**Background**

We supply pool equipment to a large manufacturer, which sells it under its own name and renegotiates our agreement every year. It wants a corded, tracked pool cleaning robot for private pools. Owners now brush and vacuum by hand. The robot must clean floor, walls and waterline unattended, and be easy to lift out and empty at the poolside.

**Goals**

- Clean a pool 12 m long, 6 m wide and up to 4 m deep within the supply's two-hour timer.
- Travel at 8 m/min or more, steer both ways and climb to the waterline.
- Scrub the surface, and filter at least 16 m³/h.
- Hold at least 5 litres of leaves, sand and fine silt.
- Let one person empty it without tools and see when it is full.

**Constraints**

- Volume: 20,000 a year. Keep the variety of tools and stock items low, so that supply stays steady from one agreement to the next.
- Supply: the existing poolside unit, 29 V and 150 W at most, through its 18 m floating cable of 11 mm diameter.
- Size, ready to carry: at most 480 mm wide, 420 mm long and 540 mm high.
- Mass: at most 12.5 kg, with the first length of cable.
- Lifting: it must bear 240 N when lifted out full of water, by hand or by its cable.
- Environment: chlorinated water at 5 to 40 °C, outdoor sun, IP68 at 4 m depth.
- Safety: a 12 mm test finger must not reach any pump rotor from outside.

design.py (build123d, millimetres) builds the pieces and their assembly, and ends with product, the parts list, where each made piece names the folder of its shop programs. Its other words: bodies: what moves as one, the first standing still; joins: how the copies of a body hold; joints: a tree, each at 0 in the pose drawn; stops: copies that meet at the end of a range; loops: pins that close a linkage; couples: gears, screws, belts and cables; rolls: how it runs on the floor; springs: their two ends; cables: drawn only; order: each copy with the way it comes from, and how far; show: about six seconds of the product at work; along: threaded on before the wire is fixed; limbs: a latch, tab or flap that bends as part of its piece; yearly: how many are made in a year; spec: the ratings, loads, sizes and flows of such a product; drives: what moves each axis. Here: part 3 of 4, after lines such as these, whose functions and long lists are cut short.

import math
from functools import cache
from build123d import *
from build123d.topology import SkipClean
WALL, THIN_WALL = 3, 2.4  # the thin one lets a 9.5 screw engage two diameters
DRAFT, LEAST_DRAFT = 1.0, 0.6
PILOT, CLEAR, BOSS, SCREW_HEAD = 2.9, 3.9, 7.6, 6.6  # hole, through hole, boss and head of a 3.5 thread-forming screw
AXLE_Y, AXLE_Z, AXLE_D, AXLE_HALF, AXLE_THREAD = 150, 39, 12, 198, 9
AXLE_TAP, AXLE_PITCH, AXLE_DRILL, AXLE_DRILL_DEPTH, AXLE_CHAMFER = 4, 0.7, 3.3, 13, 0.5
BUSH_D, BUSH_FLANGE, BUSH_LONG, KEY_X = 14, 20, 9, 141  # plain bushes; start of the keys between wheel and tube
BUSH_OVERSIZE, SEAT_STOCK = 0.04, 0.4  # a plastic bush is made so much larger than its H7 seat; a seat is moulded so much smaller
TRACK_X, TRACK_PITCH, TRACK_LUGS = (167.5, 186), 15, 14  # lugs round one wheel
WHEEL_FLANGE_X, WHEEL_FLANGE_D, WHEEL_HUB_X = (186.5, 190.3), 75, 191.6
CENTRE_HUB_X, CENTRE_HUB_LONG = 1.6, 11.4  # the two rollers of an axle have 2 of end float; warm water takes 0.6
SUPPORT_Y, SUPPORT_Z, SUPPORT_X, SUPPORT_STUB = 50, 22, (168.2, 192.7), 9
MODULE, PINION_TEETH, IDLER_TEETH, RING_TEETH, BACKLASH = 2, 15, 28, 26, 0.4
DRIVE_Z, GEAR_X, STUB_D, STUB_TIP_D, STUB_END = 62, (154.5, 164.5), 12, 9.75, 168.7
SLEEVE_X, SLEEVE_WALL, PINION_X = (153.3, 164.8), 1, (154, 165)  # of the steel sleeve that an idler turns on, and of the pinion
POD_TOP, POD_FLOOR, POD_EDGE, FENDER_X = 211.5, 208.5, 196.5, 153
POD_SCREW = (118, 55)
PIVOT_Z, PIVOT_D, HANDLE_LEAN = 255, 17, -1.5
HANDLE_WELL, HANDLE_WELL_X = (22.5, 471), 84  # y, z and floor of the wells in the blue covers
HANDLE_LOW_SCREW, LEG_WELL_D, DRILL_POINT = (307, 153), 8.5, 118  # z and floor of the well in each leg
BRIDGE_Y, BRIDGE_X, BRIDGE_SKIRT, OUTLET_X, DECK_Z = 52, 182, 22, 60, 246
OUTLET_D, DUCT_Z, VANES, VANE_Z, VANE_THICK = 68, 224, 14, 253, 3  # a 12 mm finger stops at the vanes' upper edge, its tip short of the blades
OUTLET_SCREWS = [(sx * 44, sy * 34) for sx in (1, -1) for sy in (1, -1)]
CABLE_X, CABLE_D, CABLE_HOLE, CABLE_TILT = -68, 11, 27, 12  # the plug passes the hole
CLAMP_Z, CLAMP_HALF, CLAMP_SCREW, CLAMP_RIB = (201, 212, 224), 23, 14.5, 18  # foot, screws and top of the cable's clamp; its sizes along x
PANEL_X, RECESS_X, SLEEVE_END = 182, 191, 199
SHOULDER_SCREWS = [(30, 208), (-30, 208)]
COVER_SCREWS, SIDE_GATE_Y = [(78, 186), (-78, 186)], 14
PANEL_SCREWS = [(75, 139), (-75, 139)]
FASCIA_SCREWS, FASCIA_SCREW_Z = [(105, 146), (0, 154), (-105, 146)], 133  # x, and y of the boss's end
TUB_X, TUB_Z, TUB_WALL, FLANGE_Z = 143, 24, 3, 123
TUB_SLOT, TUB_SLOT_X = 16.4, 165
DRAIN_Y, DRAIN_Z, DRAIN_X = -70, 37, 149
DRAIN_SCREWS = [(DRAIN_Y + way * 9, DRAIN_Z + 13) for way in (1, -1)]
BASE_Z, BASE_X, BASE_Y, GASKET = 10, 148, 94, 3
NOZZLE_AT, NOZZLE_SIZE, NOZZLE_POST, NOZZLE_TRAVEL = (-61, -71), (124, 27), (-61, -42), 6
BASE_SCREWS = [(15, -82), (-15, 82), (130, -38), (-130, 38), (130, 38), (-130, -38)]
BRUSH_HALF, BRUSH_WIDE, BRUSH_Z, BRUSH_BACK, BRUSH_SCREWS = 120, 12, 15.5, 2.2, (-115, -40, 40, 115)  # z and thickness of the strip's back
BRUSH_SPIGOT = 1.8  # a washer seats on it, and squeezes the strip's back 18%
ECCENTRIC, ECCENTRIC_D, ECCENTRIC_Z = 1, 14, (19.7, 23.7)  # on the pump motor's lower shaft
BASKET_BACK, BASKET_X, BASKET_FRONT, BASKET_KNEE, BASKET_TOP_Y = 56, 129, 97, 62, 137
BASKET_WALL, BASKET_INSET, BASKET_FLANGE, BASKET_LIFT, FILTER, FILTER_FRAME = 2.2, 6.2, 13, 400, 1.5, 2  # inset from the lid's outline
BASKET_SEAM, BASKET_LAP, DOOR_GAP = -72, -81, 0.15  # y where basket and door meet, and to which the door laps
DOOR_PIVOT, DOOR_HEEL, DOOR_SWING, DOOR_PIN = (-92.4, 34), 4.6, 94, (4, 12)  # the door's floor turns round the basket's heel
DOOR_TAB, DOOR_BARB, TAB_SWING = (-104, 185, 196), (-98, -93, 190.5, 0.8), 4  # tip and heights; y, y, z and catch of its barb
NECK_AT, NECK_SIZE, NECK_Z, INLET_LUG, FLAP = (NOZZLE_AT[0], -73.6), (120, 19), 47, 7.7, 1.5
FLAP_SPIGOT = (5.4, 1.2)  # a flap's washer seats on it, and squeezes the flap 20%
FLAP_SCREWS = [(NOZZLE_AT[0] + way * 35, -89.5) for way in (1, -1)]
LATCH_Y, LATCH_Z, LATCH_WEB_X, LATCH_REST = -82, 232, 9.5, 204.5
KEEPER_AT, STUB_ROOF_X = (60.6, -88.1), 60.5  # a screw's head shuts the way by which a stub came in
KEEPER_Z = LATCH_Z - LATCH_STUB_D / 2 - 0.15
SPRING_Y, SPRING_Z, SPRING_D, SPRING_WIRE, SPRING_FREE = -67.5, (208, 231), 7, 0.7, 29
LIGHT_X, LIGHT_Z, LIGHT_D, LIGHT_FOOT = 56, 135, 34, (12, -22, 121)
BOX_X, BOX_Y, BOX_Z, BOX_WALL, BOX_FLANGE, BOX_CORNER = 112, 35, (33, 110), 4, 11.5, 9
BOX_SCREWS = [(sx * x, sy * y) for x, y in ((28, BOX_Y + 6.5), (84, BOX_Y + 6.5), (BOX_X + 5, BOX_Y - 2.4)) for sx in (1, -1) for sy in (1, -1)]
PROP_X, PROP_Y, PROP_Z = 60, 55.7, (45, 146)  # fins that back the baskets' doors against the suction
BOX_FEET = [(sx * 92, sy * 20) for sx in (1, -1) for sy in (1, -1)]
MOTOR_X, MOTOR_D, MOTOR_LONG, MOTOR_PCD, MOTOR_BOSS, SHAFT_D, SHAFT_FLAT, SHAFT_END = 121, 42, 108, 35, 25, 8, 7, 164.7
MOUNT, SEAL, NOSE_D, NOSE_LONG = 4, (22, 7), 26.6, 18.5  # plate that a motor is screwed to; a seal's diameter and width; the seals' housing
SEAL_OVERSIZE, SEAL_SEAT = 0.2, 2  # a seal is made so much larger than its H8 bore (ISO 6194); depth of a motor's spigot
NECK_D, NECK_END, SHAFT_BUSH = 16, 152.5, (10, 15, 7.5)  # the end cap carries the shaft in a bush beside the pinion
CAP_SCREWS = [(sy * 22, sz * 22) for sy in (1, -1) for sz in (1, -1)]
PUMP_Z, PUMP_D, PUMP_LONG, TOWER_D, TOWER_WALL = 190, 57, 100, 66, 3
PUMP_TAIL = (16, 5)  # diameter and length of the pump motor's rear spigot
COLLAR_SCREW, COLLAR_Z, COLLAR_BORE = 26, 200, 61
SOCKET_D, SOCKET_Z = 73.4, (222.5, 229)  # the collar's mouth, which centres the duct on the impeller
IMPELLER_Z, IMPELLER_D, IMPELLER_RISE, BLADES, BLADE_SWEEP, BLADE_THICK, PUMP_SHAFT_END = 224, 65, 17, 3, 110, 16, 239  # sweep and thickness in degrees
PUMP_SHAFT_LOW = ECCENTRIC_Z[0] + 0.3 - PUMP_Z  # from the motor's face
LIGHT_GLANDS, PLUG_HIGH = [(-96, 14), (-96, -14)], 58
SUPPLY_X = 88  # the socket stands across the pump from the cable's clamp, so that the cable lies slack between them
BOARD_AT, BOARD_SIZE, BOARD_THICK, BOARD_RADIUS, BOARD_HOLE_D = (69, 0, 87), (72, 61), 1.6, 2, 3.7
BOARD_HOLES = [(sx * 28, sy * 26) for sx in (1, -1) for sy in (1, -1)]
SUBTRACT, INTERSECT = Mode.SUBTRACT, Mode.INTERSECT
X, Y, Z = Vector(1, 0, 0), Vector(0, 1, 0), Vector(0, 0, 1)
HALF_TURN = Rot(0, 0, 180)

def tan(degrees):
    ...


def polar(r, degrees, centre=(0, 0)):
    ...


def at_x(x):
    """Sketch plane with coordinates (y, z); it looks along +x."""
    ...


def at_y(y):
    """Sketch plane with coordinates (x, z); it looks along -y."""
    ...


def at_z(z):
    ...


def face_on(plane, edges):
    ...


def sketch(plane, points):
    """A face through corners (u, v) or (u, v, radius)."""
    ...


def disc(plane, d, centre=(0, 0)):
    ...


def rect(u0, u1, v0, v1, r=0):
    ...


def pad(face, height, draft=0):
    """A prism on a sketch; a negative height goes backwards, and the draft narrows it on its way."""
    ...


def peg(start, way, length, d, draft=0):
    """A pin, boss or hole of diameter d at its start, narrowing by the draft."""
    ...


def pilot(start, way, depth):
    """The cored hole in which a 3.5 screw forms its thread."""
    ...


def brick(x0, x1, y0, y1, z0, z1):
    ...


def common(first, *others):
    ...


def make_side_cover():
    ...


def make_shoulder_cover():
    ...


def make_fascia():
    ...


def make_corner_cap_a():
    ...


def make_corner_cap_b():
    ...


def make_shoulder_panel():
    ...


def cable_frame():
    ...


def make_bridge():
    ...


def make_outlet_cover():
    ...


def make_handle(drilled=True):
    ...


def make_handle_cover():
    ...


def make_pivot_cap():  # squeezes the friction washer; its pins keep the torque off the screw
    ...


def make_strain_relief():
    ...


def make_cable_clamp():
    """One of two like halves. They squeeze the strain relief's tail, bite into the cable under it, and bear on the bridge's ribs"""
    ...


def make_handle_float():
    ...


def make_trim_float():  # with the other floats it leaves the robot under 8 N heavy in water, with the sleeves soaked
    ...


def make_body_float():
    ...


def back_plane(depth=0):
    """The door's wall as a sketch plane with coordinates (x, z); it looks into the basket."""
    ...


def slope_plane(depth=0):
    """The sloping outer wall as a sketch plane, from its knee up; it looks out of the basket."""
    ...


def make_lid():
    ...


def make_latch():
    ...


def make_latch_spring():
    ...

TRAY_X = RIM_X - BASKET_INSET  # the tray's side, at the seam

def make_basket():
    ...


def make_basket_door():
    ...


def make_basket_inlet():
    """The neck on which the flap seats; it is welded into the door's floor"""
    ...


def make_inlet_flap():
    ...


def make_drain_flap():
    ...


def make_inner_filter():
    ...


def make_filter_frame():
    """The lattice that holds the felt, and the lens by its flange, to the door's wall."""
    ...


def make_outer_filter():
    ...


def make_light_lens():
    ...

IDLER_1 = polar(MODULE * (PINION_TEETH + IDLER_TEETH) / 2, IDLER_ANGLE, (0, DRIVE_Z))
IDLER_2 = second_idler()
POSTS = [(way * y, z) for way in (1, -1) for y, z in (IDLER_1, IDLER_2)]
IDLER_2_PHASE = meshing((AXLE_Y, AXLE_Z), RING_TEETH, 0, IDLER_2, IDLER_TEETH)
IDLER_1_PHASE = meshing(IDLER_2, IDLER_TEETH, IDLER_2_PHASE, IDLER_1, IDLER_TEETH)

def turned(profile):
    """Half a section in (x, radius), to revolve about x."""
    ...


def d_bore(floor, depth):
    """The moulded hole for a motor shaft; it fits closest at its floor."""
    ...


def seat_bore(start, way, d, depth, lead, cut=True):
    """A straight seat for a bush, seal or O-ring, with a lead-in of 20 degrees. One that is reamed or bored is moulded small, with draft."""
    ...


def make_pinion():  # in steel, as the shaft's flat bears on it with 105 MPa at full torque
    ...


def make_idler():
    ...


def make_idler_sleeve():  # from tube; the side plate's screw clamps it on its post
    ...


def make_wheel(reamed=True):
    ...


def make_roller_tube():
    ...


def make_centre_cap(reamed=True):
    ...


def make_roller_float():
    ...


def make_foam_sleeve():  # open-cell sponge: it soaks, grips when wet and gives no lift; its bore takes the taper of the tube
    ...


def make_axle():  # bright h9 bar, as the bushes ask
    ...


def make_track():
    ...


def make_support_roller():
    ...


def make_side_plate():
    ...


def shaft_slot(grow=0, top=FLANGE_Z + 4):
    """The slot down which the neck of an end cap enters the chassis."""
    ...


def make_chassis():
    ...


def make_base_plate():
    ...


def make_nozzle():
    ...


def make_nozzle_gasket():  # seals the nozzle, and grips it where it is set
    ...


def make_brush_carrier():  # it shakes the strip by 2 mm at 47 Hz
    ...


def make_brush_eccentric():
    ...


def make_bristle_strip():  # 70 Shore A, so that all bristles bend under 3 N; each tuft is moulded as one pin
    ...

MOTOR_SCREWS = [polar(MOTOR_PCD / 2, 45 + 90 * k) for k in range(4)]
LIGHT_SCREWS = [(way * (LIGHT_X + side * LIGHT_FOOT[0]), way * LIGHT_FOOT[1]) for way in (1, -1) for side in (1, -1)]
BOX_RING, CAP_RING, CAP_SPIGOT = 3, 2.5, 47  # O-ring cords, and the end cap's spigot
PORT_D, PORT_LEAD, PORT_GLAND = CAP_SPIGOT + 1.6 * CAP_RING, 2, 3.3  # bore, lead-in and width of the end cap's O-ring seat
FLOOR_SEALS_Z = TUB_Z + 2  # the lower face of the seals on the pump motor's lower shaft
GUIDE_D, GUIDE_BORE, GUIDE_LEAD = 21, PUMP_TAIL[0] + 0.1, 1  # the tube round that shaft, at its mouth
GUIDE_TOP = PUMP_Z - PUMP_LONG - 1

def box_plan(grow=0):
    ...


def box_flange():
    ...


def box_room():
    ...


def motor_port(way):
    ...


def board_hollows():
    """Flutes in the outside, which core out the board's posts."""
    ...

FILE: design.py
def make_motor_box():
    low, top = BOX_Z
    under, seals = top - 4.3, FLOOR_SEALS_Z + 2 * SEAL[1]
    with BuildPart() as box:
        extrude(sketch(at_z(top), box_plan()), low - top, taper=0.55)
        extrude(sketch(at_z(top), box_flange()), under - top)
        for way in (1, -1):
            add(peg((way * (BOX_X - 2), 0, DRIVE_Z), X * way, MOTOR_X - BOX_X + 2, 56.6, 0.6))
            add([peg((way * (BOX_X - 2), y, DRIVE_Z + z), X * way, MOTOR_X - BOX_X + 2, BOSS + 0.3, 0.6) for y, z in CAP_SCREWS])
            add([pilot((way * MOTOR_X, y, DRIVE_Z + z), -X * way, 11) for y, z in CAP_SCREWS], mode=SUBTRACT)
            add([motor_port(way), seat_bore((way * MOTOR_X, 0, DRIVE_Z), -X * way, PORT_D, PORT_LEAD + PORT_GLAND, PORT_LEAD)], mode=SUBTRACT)
            for x in (-PROP_X, 0, PROP_X):
                extrude(sketch(at_z(under + 1), rect(x - 1.5, x + 1.5, way * (BOX_Y - 2), way * PROP_Y)), PROP_Z[0] - under - 1, taper=0.55)
        for x, y in BOX_SCREWS:  # each boss is tied to the wall
            add(peg((x, y, under), -Z, 9.2, BOSS, 0.6))
            inward = Vector(math.copysign(min(abs(x), BOX_X - BOX_CORNER), x) - x, math.copysign(BOX_Y - BOX_CORNER, y) - y)
            extrude(sketch(Plane((x, y, under), x_dir=inward, z_dir=Z), rect(0, 8.5, -1.4, 1.4)), -9.1, taper=0.6)
        add([box_room(), *(pilot((x, y, top), -Z, 12) for x, y in BOX_SCREWS)], mode=SUBTRACT)
        with BuildSketch(at_z(top)):  # groove of the O-ring, squeezed 23%
            add(sketch(Plane.XY, box_plan(2)))
            add(sketch(Plane.XY, box_plan(-2)), mode=SUBTRACT)
        extrude(amount=-2.3, mode=SUBTRACT)
        for x, y in BOX_FEET:
            add([peg((x, y, low), -Z, low - TUB_Z - TUB_WALL, BOSS + 0.4, DRAFT), peg((x, y, low + BOX_WALL), Z, 4, BOSS, DRAFT)])
            add(pilot((x, y, TUB_Z + TUB_WALL), Z, 11), mode=SUBTRACT)
        for x, y in BOARD_HOLES:
            x, wall = BOARD_AT[0] + x, math.copysign(BOX_Y - 3, y)
            post = [(x - BOSS / 2, y - math.copysign(BOSS / 2, y), 3.7), (x + BOSS / 2, y - math.copysign(BOSS / 2, y), 3.7),
                    (x + BOSS / 2, wall), (x - BOSS / 2, wall)]
            extrude(sketch(at_z(BOARD_AT[2]), post), low + 1 - BOARD_AT[2], taper=-0.55)
            add(pilot((x, y, BOARD_AT[2]), -Z, 9), mode=SUBTRACT)
        add(board_hollows(), mode=SUBTRACT)
        add([peg((0, 0, low), -Z, low - FLOOR_SEALS_Z + 1.5, NOSE_D + 0.1, 0.55), peg((0, 0, low + 1), Z, seals + 2.5 - low - 1, NOSE_D + 0.3, DRAFT)])
        # the tube centres the pump motor's rear spigot on the seals, and keeps the leads off the shaft
        add(peg((0, 0, GUIDE_TOP), -Z, GUIDE_TOP - seals, GUIDE_D, -LEAST_DRAFT))
        add([peg((0, 0, GUIDE_TOP), -Z, GUIDE_LEAD + 1, GUIDE_BORE + 2 * GUIDE_LEAD * tan(35), 35),
             peg((0, 0, GUIDE_TOP - GUIDE_LEAD), -Z, GUIDE_TOP - GUIDE_LEAD - seals, GUIDE_BORE, -LEAST_DRAFT),
             seat_bore((0, 0, FLOOR_SEALS_Z - 1.5), Z, SEAL[0], 2 * SEAL[1] + 1.5, 1.5)], mode=SUBTRACT)
    return box.part


def motor_mount(plane, bored=True):
    """Holes for a motor that is screwed behind the plane: its spigot, which backs the two seals, their 22 H8 bore, the shaft, and four
    screws with O-rings under their heads."""
    at, way = plane.from_local_coords, plane.z_dir
    holes = [peg(at((0, 0, 0)), way, SEAL_SEAT, MOTOR_BOSS + 0.1), seat_bore(at((0, 0, SEAL_SEAT)), way, SEAL[0], 2 * SEAL[1], 1.2, bored),
             peg(at((0, 0, 0)), way, NOSE_LONG, SHAFT_D + 1)]
    return holes + [hole for p in MOTOR_SCREWS for hole in (peg(at((*p, 0)), way, MOUNT, 4.2), peg(at((*p, MOUNT)), -way, 0.8, 6.6))]


def make_end_cap(bored=True):
    r, step, nose = CAP_SPIGOT / 2, PORT_D / 2 - 0.1, MOTOR_X + NOSE_LONG
    with BuildPart() as cap:
        extrude(sketch(at_x(MOTOR_X), rect(-28.5, 28.5, -28.5, 28.5, 6.5)), MOUNT, taper=DRAFT)
        add([peg((MOTOR_X + MOUNT, 0, 0), X, NOSE_LONG - MOUNT, NOSE_D + 0.2, 0.55), peg((nose, 0, 0), X, NECK_END - nose, NECK_D, 0.55)])
        revolve(turned([(MOTOR_X, step), (MOTOR_X - PORT_LEAD, step), (MOTOR_X - PORT_LEAD, r), (MOTOR_X - 8, r - 0.08), (MOTOR_X - 9, r - 0.6),
                        (MOTOR_X - 9, MOTOR_D / 2 + 0.3), (MOTOR_X, MOTOR_D / 2 + 0.2)]), Axis.X)
        add(motor_mount(at_x(MOTOR_X), bored) + [peg((MOTOR_X, y, z), X, MOUNT, CLEAR) for y, z in CAP_SCREWS], mode=SUBTRACT)
        add(seat_bore((NECK_END, 0, 0), -X, SHAFT_BUSH[0], NECK_END - nose + 4, 0.8, bored), mode=SUBTRACT)
    return cap.part


def tower_room():
    return peg((0, 0, BOX_Z[1]), Z, PUMP_Z - BOX_Z[1], TOWER_D - 2 * TOWER_WALL, 0.55)


def slot_tongue():
    """It shuts the slot in the chassis over an end cap's neck."""
    inner, low, top = TUB_X - 3.2, DRIVE_Z + 5.5, FLANGE_Z + TUB_WALL
    section = [(inner + 0.5, low), (TUB_X - 0.6, low), (TUB_X, FLANGE_Z + 0.3), (TUB_SLOT_X - 0.2, FLANGE_Z + 0.3), (TUB_SLOT_X - 0.2, top),
               (inner + 0.2, top), (inner, BOX_Z[1] + 1.5)]
    return common(pad(sketch(at_y(15), section), 30), pad(sketch(at_x(inner - 1), shaft_slot(-0.2)), 30)) - peg((inner, 0, DRIVE_Z), X, 5, TUB_SLOT)


def make_box_lid():
    low, top = BOX_Z[1], BOX_Z[1] + 3.5
    with BuildPart() as lid:
        extrude(sketch(at_z(low), box_flange()), top - low, taper=DRAFT)
        extrude(sketch(at_z(top), box_plan(1.2)), 7, taper=DRAFT)  # a frame over the O-ring
        extrude(sketch(at_z(top), box_plan(-1.4)), 7, taper=-DRAFT, mode=SUBTRACT)
        add(peg((0, 0, low + 1), Z, PUMP_Z + MOUNT - low - 1, TOWER_D, 0.55))
        add(peg((0, 0, PUMP_Z + MOUNT), Z, NOSE_LONG - MOUNT, NOSE_D + 0.2, 0.55))
        add([peg((*polar(COLLAR_BORE / 2 - 2.1, 45 + 90 * k), PUMP_Z + MOUNT), Z, WALL, 4, 3) for k in range(4)])  # they centre the collar
        for turn in (Location(), HALF_TURN):
            add([turn * slot_tongue(), turn * pad(sketch(at_z(low), rect(BOX_X, TUB_X - 2, -6, 6)), top - low, DRAFT)])
            add([turn * pad(sketch(at_z(low), rect(x - 1.4, x + 1.4, -y, -PROP_Y)), PROP_Z[1] - low, 0.55)
                 for x, y in ((0, TOWER_D / 2 - 2), (-PROP_X, BOX_Y - 0.5))])
            add(turn * peg((COLLAR_SCREW, 0, PUMP_Z + MOUNT), Z, COLLAR_Z - PUMP_Z - MOUNT, BOSS, DRAFT))
            add(turn * pilot((COLLAR_SCREW, 0, COLLAR_Z), -Z, 8), mode=SUBTRACT)
        add([tower_room(), *motor_mount(at_z(PUMP_Z))], mode=SUBTRACT)
        for x, y in LIGHT_SCREWS:
            add(peg((x, y, top), Z, LIGHT_FOOT[2] - top, BOSS, DRAFT))
            add(pilot((x, y, LIGHT_FOOT[2]), -Z, 8), mode=SUBTRACT)
        add([peg((x, y, low), Z, 4, CLEAR) for x, y in BOX_SCREWS], mode=SUBTRACT)
        add([peg((SUPPLY_X, 0, low), Z, 4, 20.2)] + [peg((x, y, low), Z, 4, 12.2) for x, y in LIGHT_GLANDS], mode=SUBTRACT)  # M20 socket, M12 glands
    return lid.part


def collar_room():
    return peg((0, 0, DUCT_Z + 1), -Z, DUCT_Z + 1 - PUMP_Z - MOUNT - WALL, OUTLET_D + 0.6, 0.6)


def collar_window():
    """The gap in the collar's foot under a tab."""
    return pad(sketch(at_z(PUMP_Z + MOUNT), rect(20, OUTLET_D / 2 + 0.3, -4.7, 4.7)), COLLAR_Z - PUMP_Z - MOUNT, LEAST_DRAFT)


def make_pump_collar():
    low, (top, mouth) = PUMP_Z + MOUNT, SOCKET_Z
    with BuildPart() as collar:
        add([peg((0, 0, top), -Z, top - low, OUTLET_D + 6, 0.6), peg((0, 0, mouth), -Z, mouth - top + THIN_WALL, SOCKET_D + 5, 0.6)])
        add([collar_room(), peg((0, 0, low), Z, WALL, COLLAR_BORE), peg((0, 0, mouth), -Z, mouth - top, SOCKET_D, 0.6),
             peg((0, 0, mouth), -Z, 2, SOCKET_D + 2.2, 30)], mode=SUBTRACT)
        slot = pad(sketch(at_z(low), [polar(20, -9), polar(45, -9.6), polar(45, 9.6), polar(20, 9)]), top - 3 - low, 0.6)
        ring = peg((0, 0, low), Z, WALL, OUTLET_D + 0.1)
        add([Rot(0, 0, turn + 24 * k) * slot - ring for turn in (90, 270) for k in (-2.5, -1.5, -0.5, 0.5, 1.5, 2.5)], mode=SUBTRACT)
        for turn in (Location(), HALF_TURN):
            add(turn * pad(sketch(at_z(COLLAR_Z), [(COLLAR_SCREW - 4.5, -4.5, 4), (34.8, -4.5), (34.8, 4.5), (COLLAR_SCREW - 4.5, 4.5, 4)]),
                           THIN_WALL))
            add(turn * collar_window(), mode=SUBTRACT)
            add(turn * peg((COLLAR_SCREW, 0, COLLAR_Z), Z, WALL, CLEAR), mode=SUBTRACT)
    return collar.part


def blade(r0, r1, a0, a1, z, rise):
    """A sector between two angles, screwed upward at the blades' lead."""
    sector = face_on(at_z(z), [Edge.make_line(polar(r0, a0), polar(r1, a0)),
                               Edge.make_three_point_arc(*(polar(r1, a) for a in (a0, (a0 + a1) / 2, a1))),
                               Edge.make_line(polar(r1, a1), polar(r0, a1)),
                               Edge.make_three_point_arc(*(polar(r0, a) for a in (a1, (a0 + a1) / 2, a0)))])
    return Solid.extrude_linear_with_rotation(sector, (0, 0, z), (0, 0, rise), BLADE_SWEEP * rise / IMPELLER_RISE)


def per_blade(body):
    """A body cut to a blade's span, once for each blade."""
    span = pad(sketch(at_z(IMPELLER_Z - 9),
                      [(0, 0), *(polar(90, a) for a in (BLADE_THICK / 2 + 1, BLADE_SWEEP / 2, BLADE_SWEEP - BLADE_THICK / 2 - 1))]), 40)
    return [Rot(0, 0, 360 * k / BLADES) * common(body, span) for k in range(BLADES)]


def under_blades(r0, r1):
    """The space between two radii from the hub's foot up to the middle of the blades."""
    return per_blade(blade(r0, r1, 0, BLADE_SWEEP + 25, IMPELLER_Z - 3.2, IMPELLER_RISE + 3.2).rotate(Axis.Z, -BLADE_SWEEP * 3.2 / IMPELLER_RISE))


def make_impeller():  # right-handed: turning clockwise from above, it throws the water up
    low, top = IMPELLER_Z - 3, PUMP_SHAFT_END + WALL
    with BuildPart() as impeller:
        add(peg((0, 0, low), Z, top - low, 16.2, LEAST_DRAFT))
        flare = peg((0, 0, low), Z, top - low, 16.4, -LEAST_DRAFT)  # under the blades the hub's draft runs the other way
        add([common(room, flare) for room in under_blades(6, 10)])
        add(per_blade(blade(7, IMPELLER_D / 2, -BLADE_THICK / 2, BLADE_THICK / 2, IMPELLER_Z, IMPELLER_RISE)))
        add(d_bore(at_z(PUMP_SHAFT_END), PUMP_SHAFT_END - low), mode=SUBTRACT)
        add(peg((0, 0, top), -Z, 4, 4.3), mode=SUBTRACT)
    return impeller.part


def make_control_board():
    with BuildPart() as board:
        with BuildSketch():
            RectangleRounded(*BOARD_SIZE, BOARD_RADIUS)
            with Locations(*BOARD_HOLES):
                Circle(BOARD_HOLE_D / 2, mode=SUBTRACT)
        extrude(amount=BOARD_THICK)
    return board.part


# ---------------------------------------------------------------- bought parts
def motor_case(steps, shaft_depth):
    """A motor behind its face at z = 0; steps as (diameter, length)."""
    with BuildPart() as motor:
        add(peg((0, 0, 0), Z, SEAL_SEAT - 0.2, MOTOR_BOSS))
        z = 0
        for d, long in steps:
            add(peg((0, 0, z), -Z, long, d))
            z -= long
        add([peg((*p, 0), -Z, 8, 4) for p in MOTOR_SCREWS] + [peg((0, 0, 2), -Z, shaft_depth + 2, SHAFT_D + 0.05)], mode=SUBTRACT)
    return motor.part


def motor_shaft(start, *ends):
    """An 8 mm shaft; each end, given as the z of its shoulder and of its tip, has a flat and an M4 thread."""
    with BuildPart() as shaft:
        add(peg((0, 0, start), Z, ends[0][1] - start, SHAFT_D))
        chamfer(shaft.edges().filter_by(GeomType.CIRCLE), 0.6)
        for flat, tip in ends:
            add([brick(-5, 5, SHAFT_FLAT - SHAFT_D / 2, 5, flat, tip), peg((0, 0, tip), Z * (flat - tip), 10, 4)], mode=SUBTRACT)
    return shaft.part


def make_drive_motor():
    return motor_case([(MOTOR_D, 40), (MOTOR_D - 0.4, MOTOR_LONG - 52), (36, 12)], 20)


def make_drive_shaft():
    return motor_shaft(-20, (PINION_X[0] - MOTOR_X, SHAFT_END - MOTOR_X))


def make_pump_motor():
    return motor_case([(PUMP_D, 10), (PUMP_D - 0.6, PUMP_LONG - 24), (PUMP_D, 14), PUMP_TAIL], PUMP_LONG + PUMP_TAIL[1])


def make_pump_shaft():
    return motor_shaft(PUMP_SHAFT_LOW, (IMPELLER_Z - 3.5 - PUMP_Z, PUMP_SHAFT_END - PUMP_Z), (ECCENTRIC_Z[1] - PUMP_Z, PUMP_SHAFT_LOW))


def ring(bore, outside, high):
    with BuildPart() as part:
        with BuildSketch():
            Circle(outside / 2)
            Circle(bore / 2, mode=SUBTRACT)
        extrude(amount=high)
    return part.part


def make_shaft_seal():
    r, outer, wide = SHAFT_D / 2, (SEAL[0] + SEAL_OVERSIZE) / 2, SEAL[1]
    with BuildPart() as seal:
        revolve(sketch(Plane.XZ, [(r + 1, 0), (outer, 0), (outer, wide), (outer - 1.8, wide), (outer - 1.8, 2), (r + 2.4, 2), (r + 2.4, wide - 1),
                                  (r + 0.6, wide - 1), (r, wide - 2), (r, wide - 2.8)]), Axis.Z)
    return seal.part


def flanged_bush(shaft, outside, flange, long):
    """Its bore is drawn as it is once pressed in."""
    bore, seat = shaft / 2 + 0.04, (outside + BUSH_OVERSIZE) / 2
    with BuildPart() as bush:
        revolve(sketch(Plane.XZ, [(bore, 1), (flange / 2, 1), (flange / 2, 0), (seat, 0), (seat, 1 - long), (bore, 1 - long)]), Axis.Z)
    return bush.part


def o_ring(bore, cord):
    with BuildPart() as part:
        Torus((bore + cord) / 2, cord / 2)
    return part.part


def make_box_ring():
    with BuildPart() as part:
        path = sketch(Plane.XY, box_plan()).outer_wire()
        sweep(disc(Plane(path @ 0, z_dir=path % 0), BOX_RING), path)
    return part.part


def pan_screw(d, long, head, high, point):
    """A pan head screw with a cross recess; the shank points to -z."""
    with BuildPart() as screw:
        tip = [(0, -long), (0.1 * d, -long), (d / 2, 0.8 * d - long)] if point else [(0, -long), (0.39 * d, -long), (d / 2, 0.12 * d - long)]
        revolve(sketch(Plane.XZ, tip + [(d / 2, 0), (head / 2, 0), (head / 2, 0.55 * high), (0.33 * head, high), (0, high)]), Axis.Z)
        with BuildSketch(at_z(high)):
            Rectangle(d, 0.24 * d)
            Rectangle(0.24 * d, d)
        extrude(amount=-0.55 * high, mode=SUBTRACT)
    return screw.part


def make_door_pin():
    d, long = DOOR_PIN
    with BuildPart() as pin:
        revolve(sketch(Plane.XZ, [(0, -long), (d / 2 - 0.3, -long), (d / 2, 1 - long), (d / 2, 0), (3.5, 0), (3.5, 2.4, 2.3), (0, 2.4)]), Axis.Z)
    return pin.part


def gland(thread, flats, high, cable):
    with BuildPart() as part:
        with BuildSketch():
            RegularPolygon(flats / 2, 6, major_radius=False)
        extrude(amount=0.25 * high)
        add([peg((0, 0, 0), -Z, 11, thread), peg((0, 0, 0), Z, 0.4 * high, thread)])
        revolve(sketch(Plane.XZ, [(0, 0.35 * high), (flats / 2, 0.35 * high), (flats / 2, high, 0.2 * high), (0, high)]), Axis.Z)
        add(peg((0, 0, -11), Z, high + 11, cable), mode=SUBTRACT)
    return part.part


def make_supply_socket():
    with BuildPart() as socket:
        with BuildSketch():
            RegularPolygon(12, 6, major_radius=False)
        extrude(amount=4)
        add([peg((0, 0, -9), Z, 25, 20), *(peg((0, y, -9), -Z, 4.5, 2.2) for y in (2, -2))])
    return socket.part


def make_supply_plug():
    """A coupling nut, the body and the cable's gland."""
    with BuildPart() as plug:
        revolve(sketch(Plane.XZ, [(10, 5), (13, 5, 1), (13, 21, 1), (10.5, 21), (10.5, 42), (11.5, 42), (11.5, PLUG_HIGH, 4),
                                  (CABLE_D / 2, PLUG_HIGH), (CABLE_D / 2, PLUG_HIGH - 14), (0, PLUG_HIGH - 14), (0, 16), (10, 16)]), Axis.Z)
    return plug.part


def gland_nut(thread, flats):
    with BuildPart() as nut:
        with BuildSketch():
            RegularPolygon(flats / 2, 6, major_radius=False)
            Circle(thread / 2, mode=SUBTRACT)
        extrude(amount=-5)
    return nut.part


def make_light():
    spread, y, z = LIGHT_FOOT
    with BuildPart() as light:
        add(peg((LIGHT_X, -38, LIGHT_Z), -Y, 14, LIGHT_D))
        fillet(light.edges().sort_by(Axis.Y)[0], 5)
        add([brick(LIGHT_X - 17, LIGHT_X + 17, y + 5, -41, z, z + 2), brick(LIGHT_X - 6, LIGHT_X + 6, -34, -41, z, LIGHT_Z + 5)])
        add([peg((LIGHT_X + side * spread, y, z), Z, 3, CLEAR) for side in (1, -1)], mode=SUBTRACT)
    return light.part


# ---------------------------------------------------------------- places
TWINS = [Location(), HALF_TURN]  # right and left of a side piece; front and rear of an end piece
ROLLERS = [turn * Pos(0, y, AXLE_Z) for turn in TWINS for y in (AXLE_Y, -AXLE_Y)]  # right rear, right front, left front, left rear
LEAN = Pos(0, 0, PIVOT_Z) * Rot(HANDLE_LEAN, 0, 0) * Pos(0, 0, -PIVOT_Z)
MOTORS = [turn * Pos(0, 0, DRIVE_Z) * Location(at_x(MOTOR_X)) for turn in TWINS] + [Pos(0, 0, PUMP_Z)]
SEAL_PAIRS = [*(place * Pos(0, 0, SEAL_SEAT) for place in MOTORS), Pos(0, 0, FLOOR_SEALS_Z + 2 * SEAL[1]) * Rot(180, 0, 0)]  # lips toward the water
CLAMPS = [Pos(CABLE_X, 0, 0) * turn for turn in TWINS]
LID_TOP = BOX_Z[1] + 3.5
DOOR_PIN_X = BASKET_X + BASKET_WALL + 0.7  # its head leaves the door's ear free
NOZZLE_STOP = TUB_Z - WALL - NOZZLE_TRAVEL
HANDLE_SWING, LATCH_SWING = 76, 20


def seat(point, way):
    """The place of a screw, washer or pin whose own z points along way."""
    return Location(Plane(point, z_dir=way))


def twice(places):
    return [turn * place for turn in TWINS for place in places]


if __name__ == "__main__":
    longest_screw, long_screw, short_screw = (pan_screw(3.5, long, SCREW_HEAD, 2.9, True) for long in (16, 13, 9.5))
    m4_screw, flap_washer = pan_screw(4, 10, 8, 3.1, False), ring(4.3, 9, 0.8)
    stop_washer, seal, screw_ring = ring(4.3, 12, 1), make_shaft_seal(), o_ring(4, 1)
    bush, shaft_bush = flanged_bush(AXLE_D, BUSH_D, BUSH_FLANGE, BUSH_LONG), flanged_bush(SHAFT_D, *SHAFT_BUSH)

    def at(places, piece):
        return [place * piece for place in places]

    assembly = Compound(children=[
        Location() * make_chassis(),  # Chassis-1
        Location() * make_base_plate(),  # Base plate-1
        *at(TWINS, make_side_plate()),  # Side plate
        *at(TWINS, make_side_cover()),  # Side cover
        *at(TWINS, make_shoulder_cover()),  # Shoulder cover
        *at(TWINS, make_shoulder_panel()),  # Shoulder panel
        *at(TWINS, make_fascia()),  # Fascia
        *at(TWINS, make_corner_cap_a()),  # Corner cap A
        *at(TWINS, make_corner_cap_b()),  # Corner cap B
        *at(TWINS, make_body_float()),  # Body float
        *at(TWINS, make_trim_float()),  # Trim float
        Location() * make_bridge(),  # Bridge-1
        Location() * make_outlet_cover(),  # Outlet cover-1
        cable_frame() * make_strain_relief(),  # Strain relief-1
        *at(CLAMPS, make_cable_clamp()),  # Cable clamp
        LEAN * make_handle(),  # Handle-1
        *at([LEAN * turn for turn in TWINS], make_handle_cover()),  # Handle cover
        *at([LEAN * turn for turn in TWINS], make_handle_float()),  # Handle float
        *at(twice([seat((SLEEVE_END - 0.5, 0, PIVOT_Z), X)]), ring(16.5, 22, 2.5)),  # Friction washer
        *at([LEAN * turn * Pos(SLEEVE_END + 2, 0, PIVOT_Z) for turn in TWINS], make_pivot_cap()),  # Pivot cap
        *at(TWINS, make_lid()),  # Lid
        *at(TWINS, make_latch()),  # Latch
        *at(twice([Pos(0, SPRING_Y, SPRING_Z[0])]), make_latch_spring()),  # Latch spring
        *at(TWINS, make_basket()),  # Basket
        *at(TWINS, make_basket_door()),  # Basket door
        *at(twice([seat((way * DOOR_PIN_X, *DOOR_PIVOT), X * way) for way in (1, -1)]), make_door_pin()),  # Door pin
        *at(TWINS, make_basket_inlet()),  # Basket inlet
        *at(twice([Pos(0, 0, NECK_Z)]), make_inlet_flap()),  # Inlet flap
        *at(twice([Location(back_plane(BASKET_WALL))]), make_inner_filter()),  # Inner filter
        *at(twice([Location(back_plane(BASKET_WALL)) * Pos(0, 0, FILTER)]), make_filter_frame()),  # Filter frame
        *at(twice([Location(slope_plane(BASKET_WALL)) * Pos(0, 0, -FILTER)]), make_outer_filter()),  # Outer filter
        *at(twice([Location(back_plane(BASKET_WALL)) * Pos(LIGHT_X, LIGHT_Z)]), make_light_lens()),  # Light lens
        *at(TWINS, make_nozzle()),  # Nozzle
        *at(twice([Pos(0, 0, BASE_Z + WALL)]), make_nozzle_gasket()),  # Nozzle gasket
        *at(twice([Pos(0, DRAIN_Y, DRAIN_Z) * Location(at_x(DRAIN_X))]), make_drain_flap()),  # Drain flap
        Location() * make_brush_carrier(),  # Brush carrier-1
        Location() * make_bristle_strip(),  # Bristle strip-1
        Location() * make_brush_eccentric(),  # Brush eccentric-1
        *at([seat((0, y, AXLE_Z), X) for y in (AXLE_Y, -AXLE_Y)], make_axle()),  # Axle
        *at(ROLLERS, make_wheel()),  # Wheel
        *at(ROLLERS, make_roller_tube()),  # Roller tube
        *at(ROLLERS, make_centre_cap()),  # Centre cap
        *at(ROLLERS, make_foam_sleeve()),  # Foam sleeve
        *at(ROLLERS, make_roller_float()),  # Roller float
        *at([place * seat((WHEEL_HUB_X, 0, 0), X) for place in ROLLERS], bush),  # Wheel bush
        *at([place * seat((CENTRE_HUB_X, 0, 0), -X) for place in ROLLERS], bush),  # Centre bush
        *at(twice([Pos(0, 0, AXLE_Z)]), make_track()),  # Track
        *at(twice([Pos(0, way * SUPPORT_Y, SUPPORT_Z) for way in (1, -1)]), make_support_roller()),  # Support roller
        *at(twice([Pos(0, 0, DRIVE_Z)]), make_pinion()),  # Pinion
        *at(twice([Pos(0, *IDLER_1) * Rot(IDLER_1_PHASE, 0, 0), Pos(0, *IDLER_2) * Rot(IDLER_2_PHASE, 0, 0)]), make_idler()),  # Idler
        *at(twice([seat((SLEEVE_X[0], *p), X) for p in POSTS]), make_idler_sleeve()),  # Idler sleeve
        Location() * make_motor_box(),  # Motor box-1
        Location() * make_box_lid(),  # Box lid-1
        Pos(0, 0, BOX_Z[1] - 1.15) * make_box_ring(),  # Box O-ring-1
        *at(twice([Pos(0, 0, DRIVE_Z)]), make_end_cap()),  # End cap
        *at([place * Pos(0, 0, -PORT_LEAD - PORT_GLAND / 2) for place in MOTORS[:2]], o_ring(CAP_SPIGOT - 0.5, CAP_RING)),  # End cap O-ring
        *at(twice([seat((NECK_END, 0, DRIVE_Z), X)]), shaft_bush),  # Shaft bush
        *at(MOTORS[:2], make_drive_motor()),  # Drive motor
        *at(MOTORS[:2], make_drive_shaft()),  # Drive shaft
        MOTORS[2] * make_pump_motor(),  # Pump motor-1
        MOTORS[2] * make_pump_shaft(),  # Pump shaft-1
        *at([place * Pos(0, 0, k * SEAL[1]) for place in SEAL_PAIRS for k in (0, 1)], seal),  # Shaft seal
        *at([place * Pos(*p, MOUNT - 0.4) for place in MOTORS for p in MOTOR_SCREWS], screw_ring),  # Screw O-ring
        Location() * make_pump_collar(),  # Pump collar-1
        Location() * make_impeller(),  # Impeller-1
        Pos(*BOARD_AT) * make_control_board(),  # Control board-1
        Pos(SUPPLY_X, 0, LID_TOP) * make_supply_socket(),  # Supply socket-1
        Pos(SUPPLY_X, 0, LID_TOP) * make_supply_plug(),  # Supply plug-1
        Pos(SUPPLY_X, 0, BOX_Z[1]) * gland_nut(20, 26),  # Socket nut-1
        *at([Pos(*p, LID_TOP) for p in LIGHT_GLANDS], gland(12, 15, 21, 4)),  # Light gland
        *at([Pos(*p, BOX_Z[1]) for p in LIGHT_GLANDS], gland_nut(12, 17)),  # Light gland nut
        *at(TWINS, make_light()),  # LED light
        *at([place * Pos(*p, MOUNT) for place in MOTORS for p in MOTOR_SCREWS], m4_screw),  # Motor screw, thread lock
        *at(twice([seat((PINION_X[1], 0, DRIVE_Z), X)]), stop_washer),  # Pinion washer
        *at(twice([seat((PINION_X[1] + 1, 0, DRIVE_Z), X)]), m4_screw),  # Pinion screw, thread lock
        seat((0, 0, ECCENTRIC_Z[0]), -Z) * flap_washer,  # Eccentric washer-1
        seat((0, 0, ECCENTRIC_Z[0] - 0.8), -Z) * m4_screw,  # Eccentric screw, thread lock-1
        Pos(0, 0, PUMP_SHAFT_END + WALL) * m4_screw,  # Impeller screw, thread lock-1
        *at([place * seat((AXLE_HALF + WALL, 0, 0), X) for place in ROLLERS], m4_screw),  # Axle screw, thread lock
        *at([Pos(*p, LID_TOP) for p in BOX_SCREWS], long_screw),  # Box screw
        *at([place * Pos(*p, MOUNT) for place in MOTORS[:2] for p in CAP_SCREWS], long_screw),  # End cap screw
        *at([seat((*p, TUB_Z), -Z) for p in BOX_FEET], long_screw),  # Foot screw
        *at([Pos(BOARD_AT[0] + x, y, BOARD_AT[2] + BOARD_THICK) for x, y in BOARD_HOLES], short_screw),  # Board screw
        *at(twice([Pos(COLLAR_SCREW, 0, COLLAR_Z + THIN_WALL)]), short_screw),  # Collar screw
        *at([Pos(*p, LIGHT_FOOT[2] + 2) for p in LIGHT_SCREWS], short_screw),  # Light screw
        *at(twice([seat((STUB_END + WALL, *p), X) for p in POSTS]), long_screw),  # Plate screw
        *at(twice([seat((SUPPORT_X[0] - 0.3, way * SUPPORT_Y, SUPPORT_Z), -X) for way in (1, -1)]), stop_washer),  # Roller washer
        *at(twice([seat((SUPPORT_X[0] - 1.3, way * SUPPORT_Y, SUPPORT_Z), -X) for way in (1, -1)]), short_screw),  # Roller screw
        *at([seat((*p, TUB_Z - 7 - THIN_WALL), -Z) for p in BASE_SCREWS], short_screw),  # Base screw
        *at(twice([seat((*NOZZLE_POST, NOZZLE_STOP), -Z)]), stop_washer),  # Nozzle washer
        *at(twice([seat((*NOZZLE_POST, NOZZLE_STOP - 1), -Z)]), short_screw),  # Nozzle screw

        *at([seat((x, 0, BRUSH_Z - BRUSH_SPIGOT), -Z) for x in BRUSH_SCREWS], flap_washer),  # Brush washer
        *at([seat((x, 0, BRUSH_Z - BRUSH_SPIGOT - 0.8), -Z) for x in BRUSH_SCREWS], short_screw),  # Brush screw
        *at([place * seat((-CLAMP_SCREW, -4.5, CLAMP_Z[1]), -Y) for place in CLAMPS], longest_screw),  # Clamp screw
        *at(twice([seat((DRAIN_X + FLAP_SPIGOT[1], *p), X) for p in DRAIN_SCREWS]), flap_washer),  # Drain washer
        *at(twice([seat((DRAIN_X + FLAP_SPIGOT[1] + 0.8, *p), X) for p in DRAIN_SCREWS]), short_screw),  # Drain screw
        *at(twice([seat((PANEL_X - 3.2, *p), -X) for p in PANEL_SCREWS]), long_screw),  # Panel screw
        *at(twice([seat((BRIDGE_X - WALL - 0.2, *p), -X) for p in SHOULDER_SCREWS]), longest_screw),  # Shoulder screw
        *at(twice([seat((PANEL_X, *p), -X) for p in COVER_SCREWS]), long_screw),  # Cover screw
        *at(twice([seat((POD_FLOOR, way * POD_SCREW[0], POD_SCREW[1]), X) for way in (1, -1)]), long_screw),  # Pod screw
        *at(twice([seat((x, 3.1 - y, FASCIA_SCREW_Z), Y) for x, y in FASCIA_SCREWS]), long_screw),  # Fascia screw
        *at([seat((*p, DECK_Z - WALL), -Z) for p in OUTLET_SCREWS], long_screw),  # Outlet screw
        *at([LEAN * place for place in twice([seat((HANDLE_WELL_X, way * HANDLE_WELL[0], HANDLE_WELL[1]), X) for way in (1, -1)])], long_screw),  # Handle screw
        *at([LEAN * place for place in twice([seat((HANDLE_LOW_SCREW[1], 0, HANDLE_LOW_SCREW[0]), -X)])], long_screw),  # Leg screw
        *at(twice([seat((SLEEVE_END + 2 + THIN_WALL, 0, PIVOT_Z), X)]), short_screw),  # Pivot screw
        *at(twice([Pos(way * KEEPER_AT[0], KEEPER_AT[1], KEEPER_Z) for way in (1, -1)]), short_screw),  # Latch screw
        *at(twice([Pos(*p, NECK_Z + FLAP_SPIGOT[1]) for p in FLAP_SCREWS]), flap_washer),  # Flap washer
        *at(twice([Pos(*p, NECK_Z + FLAP_SPIGOT[1] + 0.8) for p in FLAP_SCREWS]), short_screw),  # Flap screw
    ])


# ---------------------------------------------------------------- the product
WHITE, BLUE, SLATE, GREY, DARK = "#f1f0f0 plastic", "#06aad6 plastic", "#565e62 plastic", "#c3c6c4 plastic", "#3b3c3a plastic"
MADE = {
    "Chassis": ("ABS", "#6d6c62 plastic"), "Base plate": ("ABS", WHITE), "Side plate": ("PBT-GF30", DARK), "Side cover": ("ASA", WHITE),
    "Shoulder cover": ("ASA", WHITE), "Shoulder panel": ("ASA", BLUE), "Fascia": ("ASA", WHITE), "Corner cap A": ("ASA", SLATE),
    "Corner cap B": ("ASA", SLATE), "Body float": ("foam", "white foam"), "Trim float": ("foam", "white foam"),
    "Bridge": ("ASA", BLUE), "Outlet cover": ("ASA", BLUE),
    "Strain relief": ("TPE", "black rubber"), "Handle": ("ASA", WHITE), "Handle cover": ("ASA", BLUE), "Handle float": ("foam", "white foam"),
    "Lid": ("PC", "#8fb8dc clear plastic"), "Latch": ("ASA", WHITE), "Latch spring": ("stainless steel 316", "stainless steel"),
    "Basket": ("ABS", "#dfe4e8 plastic"), "Basket door": ("ABS", "#dfe4e8 plastic"), "Basket inlet": ("ABS", "#dfe4e8 plastic"),
    "Cable clamp": ("PBT-GF30", DARK), "Inlet flap": ("silicone", "#e4e6e4 rubber"),
    "Filter frame": ("ABS", "#f4f6f8 plastic"), "Pivot cap": ("PBT-GF30", DARK), "Roller float": ("foam", "white foam"),
    "Inner filter": ("felt", "#9fabb5 felt"), "Outer filter": ("felt", "#9fabb5 felt"), "Light lens": ("PC", "clear"), "Nozzle": ("ABS", WHITE),
    "Nozzle gasket": ("rubber EPDM", "black rubber"), "Drain flap": ("silicone", "#e4e6e4 rubber"), "Brush carrier": ("acetal (POM)", WHITE),
    "Bristle strip": ("TPE", "#c3c6c4 rubber"), "Brush eccentric": ("sintered stainless steel", "stainless steel"),
    "Idler sleeve": ("stainless steel 316", "stainless steel"), "Axle": ("stainless steel 316", "stainless steel"), "Wheel": ("acetal (POM)", GREY),
    "Roller tube": ("ASA", GREY), "Centre cap": ("ASA", GREY), "Track": ("TPU", "#b4b7b1 rubber"),
    "Support roller": ("acetal (POM)", GREY), "Pinion": ("sintered stainless steel", "stainless steel"), "Idler": ("acetal (POM)", WHITE),
    "Motor box": ("PBT-GF30", DARK), "Box lid": ("PBT-GF30", DARK), "End cap": ("PBT-GF30", DARK), "Pump collar": ("PP-GF30", GREY),
    "Impeller": ("PP-GF30", WHITE), "Control board": ("FR4", "green"),
}
STAINLESS = {"material": "stainless steel 316", "finish": "stainless steel"}
RUBBER = {"material": "rubber EPDM", "finish": "black rubber"}
NYLON = {"material": "PA6", "finish": "black plastic"}
DRIVE = "planetary gear motor 42 mm, 24 V, 1.4 A, 70 rpm, 2.7 N m, 77:1, Hall encoder, long stainless shaft"
PUMP = "brushed DC motor 57 mm, 24 V, 3.3 A, 65 W, 2800 rpm, 0.22 N m, two ball bearings, spigot and stainless shaft at both ends"


def thread(male, d, pitch, z0, z1, at=(0, 0)):
    return {"male": male, "d": d, "pitch": pitch, "from": [*at, z0], "to": [*at, z1]}


MOTOR_THREADS = [thread(False, 4, 0.7, 0, -8, p) for p in MOTOR_SCREWS]
BOUGHT = {
    # a motor and its shaft are one bought unit; they are two pieces here so that the shaft can turn
    "Drive motor": {"bought": DRIVE, "material": "steel", "finish": "steel", "grams": 690, "threads": MOTOR_THREADS},
    "Drive shaft": {"bought": DRIVE, **STAINLESS, "grams": 24, "threads": [thread(False, 4, 0.7, SHAFT_END - MOTOR_X, SHAFT_END - MOTOR_X - 10)]},
    "Pump motor": {"bought": PUMP, "material": "steel", "finish": "blackened steel", "grams": 1150, "threads": MOTOR_THREADS},
    "Pump shaft": {"bought": PUMP, **STAINLESS, "grams": 85,
                   "threads": [thread(False, 4, 0.7, tip, tip + way * 10) for tip, way in ((PUMP_SHAFT_END - PUMP_Z, -1), (PUMP_SHAFT_LOW, 1))]},
    "Shaft seal": {"bought": "rotary shaft seal 8 x 22 x 7, pressure type for 5 bar, fkm, stainless spring, packed with waterproof grease",
                   "material": "rubber FKM", "finish": "black rubber", "grams": 5},
    "Foam sleeve": {"bought": "PVA sponge sleeve 78 x 50 x 113, open cell", "material": "foam", "finish": "#5f5e5b foam", "grams": 38},
    "Box O-ring": {"bought": "O-ring 180 x 3 EPDM", **RUBBER}, "End cap O-ring": {"bought": "ORING 46.5x2.5", **RUBBER},
    "Screw O-ring": {"bought": "ORING 4x1", **RUBBER},
    "Friction washer": {"bought": "rubber washer 16.5 x 22 x 2.5 EPDM", **RUBBER},
    "Door pin": {"bought": "grooved pin with round head ISO 8746 4 x 12, A4", **STAINLESS},
    "Supply socket": {"bought": "keyed panel socket, 2 poles, 10 A, M20 x 1.5, IP68, with sealing ring", **NYLON, "grams": 14,
                      "threads": [thread(True, 20, 1.5, 0, -9), thread(True, 20, 1.5, 5, 16)]},
    "Supply plug": {"bought": "keyed cable plug, 2 poles, 10 A, cable 7 to 12 mm, IP68, with coupling nut", **NYLON, "grams": 26,
                    "threads": [thread(False, 20, 1.5, 5, 16)]},
    "Socket nut": {"bought": "gland locknut M20 x 1.5, nylon", **NYLON, "grams": 2, "threads": [thread(False, 20, 1.5, 0, -5)]},
    "Light gland": {"bought": "cable gland M12 x 1.5 with long thread, cable 3.5 to 7 mm, nylon, IP68, with sealing ring", **NYLON, "grams": 4,
                    "threads": [thread(True, 12, 1.5, 0, -11)]},
    "Light gland nut": {"bought": "gland locknut M12 x 1.5, nylon", **NYLON, "grams": 1, "threads": [thread(False, 12, 1.5, 0, -5)]},
    "LED light": {"bought": "potted blue LED lamp 24 to 29 V, 1 W, IP68", "material": "PC", "finish": "#dfeeff plastic", "grams": 22},
    **{name: {"bought": f"flanged plain bush {size}, plastic", "material": "acetal (POM)", "finish": "dark grey plastic", "grams": grams}
       for name, size, grams in (("Wheel bush", "12 x 14 x 9, flange 20", 0.8), ("Centre bush", "12 x 14 x 9, flange 20", 0.8),
                                 ("Shaft bush", "8 x 10 x 7.5, flange 15", 0.4))},
    **{f"{name} washer": {"bought": "large washer ISO 7093 M4 A4", **STAINLESS} for name in ("Roller", "Nozzle", "Pinion")},
    **{f"{name} washer": {"bought": "ISO7089 M4", **STAINLESS} for name in ("Drain", "Flap", "Brush", "Eccentric")},
    **{f"{name} screw": {"bought": "TAPPING 3.5x16", **STAINLESS} for name in ("Shoulder", "Clamp")},
    **{f"{name} screw, thread lock": {"bought": "ISO7045 M4x10", **STAINLESS} for name in ("Motor", "Pinion", "Impeller", "Eccentric", "Axle")},
    **{f"{name} screw": {"bought": "TAPPING 3.5x13", **STAINLESS}
       for name in ("Box", "End cap", "Foot", "Plate", "Panel", "Cover", "Fascia", "Handle", "Leg", "Pod", "Outlet")},
    **{f"{name} screw": {"bought": "TAPPING 3.5x9.5", **STAINLESS}
       for name in ("Board", "Collar", "Light", "Roller", "Base", "Nozzle", "Brush", "Drain", "Pivot", "Latch", "Flap")},
}
PIECES = {**{name: {"folder": name.lower().replace(" ", "_"), "material": material, "finish": finish} for name, (material, finish) in MADE.items()},
          **BOUGHT}
PIECES["Axle"]["threads"] = [thread(False, AXLE_TAP, AXLE_PITCH, end * AXLE_HALF, end * (AXLE_HALF - AXLE_THREAD)) for end in (1, -1)]


def copies(name, *numbers):
    return [f"{name}-{n}" for n in numbers]


def share(name, each, k):
    """The k-th set of so many copies of a piece, from 0."""
    return copies(name, *range(k * each + 1, (k + 1) * each + 1))


def put(what, way=None, travel=30, **more):
    return {"put": what if isinstance(what, list) else [what], **({"from": list(way), "travel": travel} if way else {}), **more}


SIDES = [("right", 1), ("left", -1)]
ENDS = [("front", 1), ("rear", -1)]
CORNERS = [("right rear", 1, 1), ("right front", 1, -1), ("left front", -1, -1), ("left rear", -1, 1)]


def hinge(name, at, axis=(1, 0, 0), on="frame", **more):
    return {"name": name, "type": "hinge", "on": on, "moves": name, "at": list(at), "axis": list(axis), **more}


def slide(name, at, axis, stroke, **more):
    return {"name": name, "type": "slide", "on": "frame", "moves": name, "at": list(at), "axis": list(axis), "range": [0, stroke], **more}


def stop(joint, at, *between):
    return {"joint": joint, "at": at, "between": list(between)}


def couple(follows, drive, *between, **how):
    return {"follows": follows, "drive": drive, "between": list(between), **how}


ON_HANDLE = ("Handle cover", "Handle float", "Leg screw", "Pivot screw", "Pivot cap", "Friction washer")
ON_WHEEL = ("Wheel", "Roller tube", "Centre cap", "Foam sleeve", "Roller float", "Wheel bush", "Centre bush")
ON_BASKET = ("Basket", "Lid", "Outer filter", "Latch spring")
ON_DOOR = ("Basket door", "Basket inlet", "Inlet flap", "Inner filter", "Filter frame", "Light lens")
ROLLER_JOINS = [("Wheel", "Roller tube", "snap"), ("Roller tube", "Centre cap", "snap"), ("Roller tube", "Foam sleeve", "press"),
                ("Roller float", "Roller tube", "press"), ("Wheel bush", "Wheel", "press"), ("Centre bush", "Centre cap", "press")]
HANDLE_RANGE = [way * HANDLE_SWING - HANDLE_LEAN for way in (-1, 1)]

BODIES = {
    "frame": ["Chassis-1"],
    "impeller": ["Impeller-1", "Pump shaft-1", "Impeller screw, thread lock-1", "Brush eccentric-1", "Eccentric washer-1",
                 "Eccentric screw, thread lock-1"],
    "brush": ["Brush carrier-1", "Bristle strip-1", *share("Brush washer", 4, 0), *share("Brush screw", 4, 0)],
    "handle": ["Handle-1", *share("Handle screw", 4, 0), *(c for name in ON_HANDLE for c in share(name, 2, 0))],
}
JOINTS = [
    hinge("impeller", (0, 0, IMPELLER_Z), (0, 0, -1)),
    {**slide("brush", (0, 0, BRUSH_Z), (1, 0, 0), ECCENTRIC), "range": [-ECCENTRIC, ECCENTRIC]},
    hinge("handle", (0, 0, PIVOT_Z), range=HANDLE_RANGE, holds_by=["Friction washer-1", "Shoulder panel-1"]),
]
STOPS = [stop("handle", angle, "Handle cover-1", "Shoulder cover-1") for angle in HANDLE_RANGE]
JOINS = [["Strain relief-1", "Bridge-1", "snap"], *([c, "Strain relief-1", "clamp"] for c in share("Cable clamp", 2, 0)),
         *([c, housing, "press"] for k, housing in ((2, "Box lid-1"), (3, "Motor box-1")) for c in share("Shaft seal", 2, k))]
COUPLES, SPRINGS, LIMBS = [], [], []

for n, (corner, sx, sy) in enumerate(CORNERS, 1):
    BODIES[f"{corner} wheel"] = [f"{name}-{n}" for name in ON_WHEEL]
    BODIES[f"{corner} support"] = [f"Support roller-{n}"]
    JOINTS += [hinge(f"{corner} wheel", (sx * TRACK_X[0], sy * AXLE_Y, AXLE_Z)),
               hinge(f"{corner} support", (sx * TRACK_X[1], sy * SUPPORT_Y, SUPPORT_Z))]
    JOINS += [[f"{a}-{n}", f"{b}-{n}", how] for a, b, how in ROLLER_JOINS]

for k, (side, s) in enumerate(SIDES):
    n, geared, free = k + 1, f"{CORNERS[2 * k][0]} wheel", f"{CORNERS[2 * k + 1][0]} wheel"
    (first, second), (geared_wheel, free_wheel) = share("Idler", 2, k), share("Wheel", 2, k)
    BODIES[f"{side} pinion"] = [f"Pinion-{n}", f"Drive shaft-{n}", f"Pinion washer-{n}", f"Pinion screw, thread lock-{n}"]
    BODIES[f"{side} first idler"], BODIES[f"{side} second idler"] = [first], [second]
    for name, (y, z) in (("pinion", (0, DRIVE_Z)), ("first idler", IDLER_1), ("second idler", IDLER_2)):
        JOINTS.append(hinge(f"{side} {name}", (s * GEAR_X[0], s * y, z)))
    COUPLES += [couple(f"{side} second idler", geared, second, geared_wheel, ratio=-RING_TEETH / IDLER_TEETH),
                couple(f"{side} first idler", f"{side} second idler", first, second, ratio=-1),
                couple(f"{side} pinion", f"{side} first idler", f"Pinion-{n}", first, ratio=-IDLER_TEETH / PINION_TEETH),
                couple(free, geared, free_wheel, geared_wheel, belt=f"Track-{n}")]
    JOINS += [[c, f"End cap-{n}", "press"] for c in (*share("Shaft seal", 2, k), f"Shaft bush-{n}")]
    JOINS += [[f"Trim float-{n}", "Chassis-1", "press"], *([f"Corner cap {hand}-{n}", f"Side cover-{n}", "snap"] for hand in "AB")]

for k, (end, s) in enumerate(ENDS):
    n, basket, door, latch, nozzle = k + 1, f"{end} basket", f"{end} door", f"{end} latch", f"{end} nozzle"
    BODIES[basket] = [f"{name}-{n}" for name in ON_BASKET] + [c for name in ("Latch screw", "Door pin") for c in share(name, 2, k)]
    BODIES[door] = [f"{name}-{n}" for name in ON_DOOR] + [c for name in ("Flap washer", "Flap screw") for c in share(name, 2, k)]
    BODIES[latch] = [f"Latch-{n}"]
    BODIES[nozzle] = [f"Nozzle-{n}"]
    tabs = {f"{end} tab {hand}": way for hand, way in (("A", 1), ("B", -1))}
    LIMBS += [{"name": tab, "of": f"Basket door-{n}", "at": [s * way * (TRAY_X + 1.3), s * BASKET_LAP, DOOR_TAB[1]], "axis": [0, 0, way], "range": [0, TAB_SWING],
               "box": [[min(way * 169, way * 176), DOOR_TAB[0] - 1, DOOR_TAB[1] - 1], [max(way * 169, way * 176), BASKET_LAP - 0.1, DOOR_TAB[2] + 1]]}
              for tab, way in tabs.items()]
    lifted = {latch: LATCH_SWING, basket: BASKET_LIFT, "handle": HANDLE_RANGE[k], **dict.fromkeys(tabs, TAB_SWING)}
    JOINTS += [slide(basket, (0, -s * 80, BASKET_KNEE), (0, 0, 1), BASKET_LIFT, comes_out=True, holds_by="hand", after={latch: LATCH_SWING}),
               hinge(door, (0, s * DOOR_PIVOT[0], DOOR_PIVOT[1]), (-s, 0, 0), on=basket, range=[0, DOOR_SWING], after=lifted,
                     holds_by=[f"Basket door-{n}", f"Basket-{n}"]),
               hinge(latch, (s * STUB_ROOF_X, s * LATCH_Y, LATCH_Z), (-s, 0, 0), on=basket, range=[0, LATCH_SWING]),
               slide(nozzle, (s * NOZZLE_AT[0], s * NOZZLE_AT[1], TUB_Z), (0, 0, -1), NOZZLE_TRAVEL, holds_by=[f"Nozzle gasket-{n}", f"Nozzle-{n}"])]
    STOPS += [stop(basket, 0, f"Basket door-{n}", "Chassis-1"), *(stop(door, at, f"Basket door-{n}", f"Basket-{n}") for at in (0, DOOR_SWING)),
              stop(latch, 0, f"Latch-{n}", f"Lid-{n}"), stop(latch, LATCH_SWING, f"Latch-{n}", f"Lid-{n}"),
              stop(nozzle, 0, f"Nozzle-{n}", "Chassis-1"), stop(nozzle, NOZZLE_TRAVEL, f"Nozzle-{n}", f"Nozzle washer-{n}")]
    SPRINGS.append({"copy": f"Latch spring-{n}", "from": [basket, [0, s * SPRING_Y, SPRING_Z[0]]], "to": [latch, [0, s * SPRING_Y, SPRING_Z[1]]]})
    JOINS += [[f"Lid-{n}", f"Basket-{n}", "weld"], [f"Basket inlet-{n}", f"Basket door-{n}", "weld"],  # both ultrasonic
              *([c, f"Basket-{n}", "press"] for c in share("Door pin", 2, k)), [f"Outer filter-{n}", f"Basket-{n}", "glue"],
              [f"Inner filter-{n}", f"Basket door-{n}", "glue"], [f"Filter frame-{n}", f"Inner filter-{n}", "glue"]]


# ---------------------------------------------------------------- order of assembly
def group(name, *steps):
    return {"group": name, "steps": list(steps)}


def put_all(name, count, way, travel=30):
    return put(share(name, count, 0), way, travel)


def both(name, each, way, travel=30):
    """One step for each of the twin sets of a piece; way is the first set's."""
    return [put(share(name, each, k), Vector(s * way.X, s * way.Y, way.Z), travel) for k, s in enumerate((1, -1))]


def both_groups(names, way, travel):
    return [put(f"@{name}", Vector(s * way.X, s * way.Y, way.Z), travel) for name, s in zip(names, (1, -1))]


def motor_steps(k, way, motor):
    """Two seals are pressed in; the motor goes in behind them, and is screwed on over O-rings."""
    return [*(put(c, -way, 110) for c in share("Shaft seal", 2, k)[::-1]), put(motor, -way, 140), put(share("Screw O-ring", 4, k), way, 60),
            put(share("Motor screw, thread lock", 4, k), way, 60)]


def drive_group(k, side, s):
    n = k + 1
    return group(f"{side} drive", put(f"End cap-{n}"), put(f"End cap O-ring-{n}", -X * s), put(f"Shaft bush-{n}", X * s),
                 *motor_steps(k, X * s, [f"Drive motor-{n}", f"Drive shaft-{n}"]))


def roller_group(n, corner, s):
    return group(f"{corner} roller", put(f"Roller tube-{n}"), put(f"Foam sleeve-{n}", -X * s, 140), put(f"Centre cap-{n}", -X * s),
                 put(f"Roller float-{n}", X * s, 145), put(f"Wheel-{n}", X * s), put(f"Wheel bush-{n}", X * s), put(f"Centre bush-{n}", -X * s))


def axle_group(n, end):
    return group(f"{end} rollers", put(f"Axle-{n}"), *both_groups([f"right {end} roller", f"left {end} roller"], X, 210))


def plate_group(k, side, s):
    return group(f"{side} plate", put(f"Side plate-{k + 1}"),
                 *(put(share(name, 2, k), -X * s) for name in ("Support roller", "Roller washer", "Roller screw")))


def basket_groups(k, end, s):
    """The door comes in a little low, so that its tabs pass under the barbs."""
    n = k + 1
    return [group(f"{end} door", put(f"Basket door-{n}"),
                  *(put(f"{name}-{n}", -Y * s, 60) for name in ("Light lens", "Inner filter", "Filter frame")),
                  put(f"Basket inlet-{n}", path=[[0, 0, 5], [0, -s * 60, 0]]), put(f"Inlet flap-{n}", path=[[0, 0, 3], [0, -s * 60, 0]]),
                  *(put(share(name, 2, k), Z, 15) for name in ("Flap washer", "Flap screw"))),
            group(f"{end} basket", put(f"Basket-{n}"), put(f"Outer filter-{n}", Y * s, 80), put(f"Lid-{n}", Z, 80),
                  put(f"@{end} door", path=[[0, 0, -6], [0, s * 70, 0]]),
                  *(put(c, X * s * way) for c, way in zip(share("Door pin", 2, k), (1, -1))))]


def latch_steps(k, s):
    """The latch goes in tilted, down the wells and back under the roofs; two screws then shut the wells."""
    swing = {"at": [0, s * LATCH_Y, LATCH_Z], "axis": [-s, 0, 0], "angle": LATCH_SWING - 1}
    return [put(f"Latch-{k + 1}", turn=swing, path=[[0, s * (KEEPER_AT[1] - LATCH_Y), 0], [0, 0, 70]]), put(share("Latch screw", 2, k), Z)]


ORDER = [
    # built aside
    *(drive_group(k, *side) for k, side in enumerate(SIDES)),
    group("pump lid", put("Box lid-1"), put("Supply socket-1", Z), put("Socket nut-1", -Z), put_all("Light gland", 2, Z),
          put_all("Light gland nut", 2, -Z), *motor_steps(2, Z, ["Pump motor-1", "Pump shaft-1"]), put_all("LED light", 2, Z),
          put_all("Light screw", 4, Z)),
    # the board's sockets look up out of the open box; the lid's leads are plugged in while it hangs over them
    group("motor unit", put("Motor box-1"), *(put(c, -Z) for c in share("Shaft seal", 2, 3)), *both_groups(["right drive", "left drive"], X, 120),
          *both("End cap screw", 4, X), put("Control board-1", Z), put_all("Board screw", 4, Z), put("Box O-ring-1", Z), put("@pump lid", Z, 100),
          put_all("Box screw", 12, Z), put("Pump collar-1", Z, 60), put_all("Collar screw", 2, Z, 45), put("Impeller-1", Z),
          put("Impeller screw, thread lock-1", Z), *(put(f"{name}-1", -Z) for name in ("Brush eccentric", "Eccentric washer", "Eccentric screw, thread lock"))),
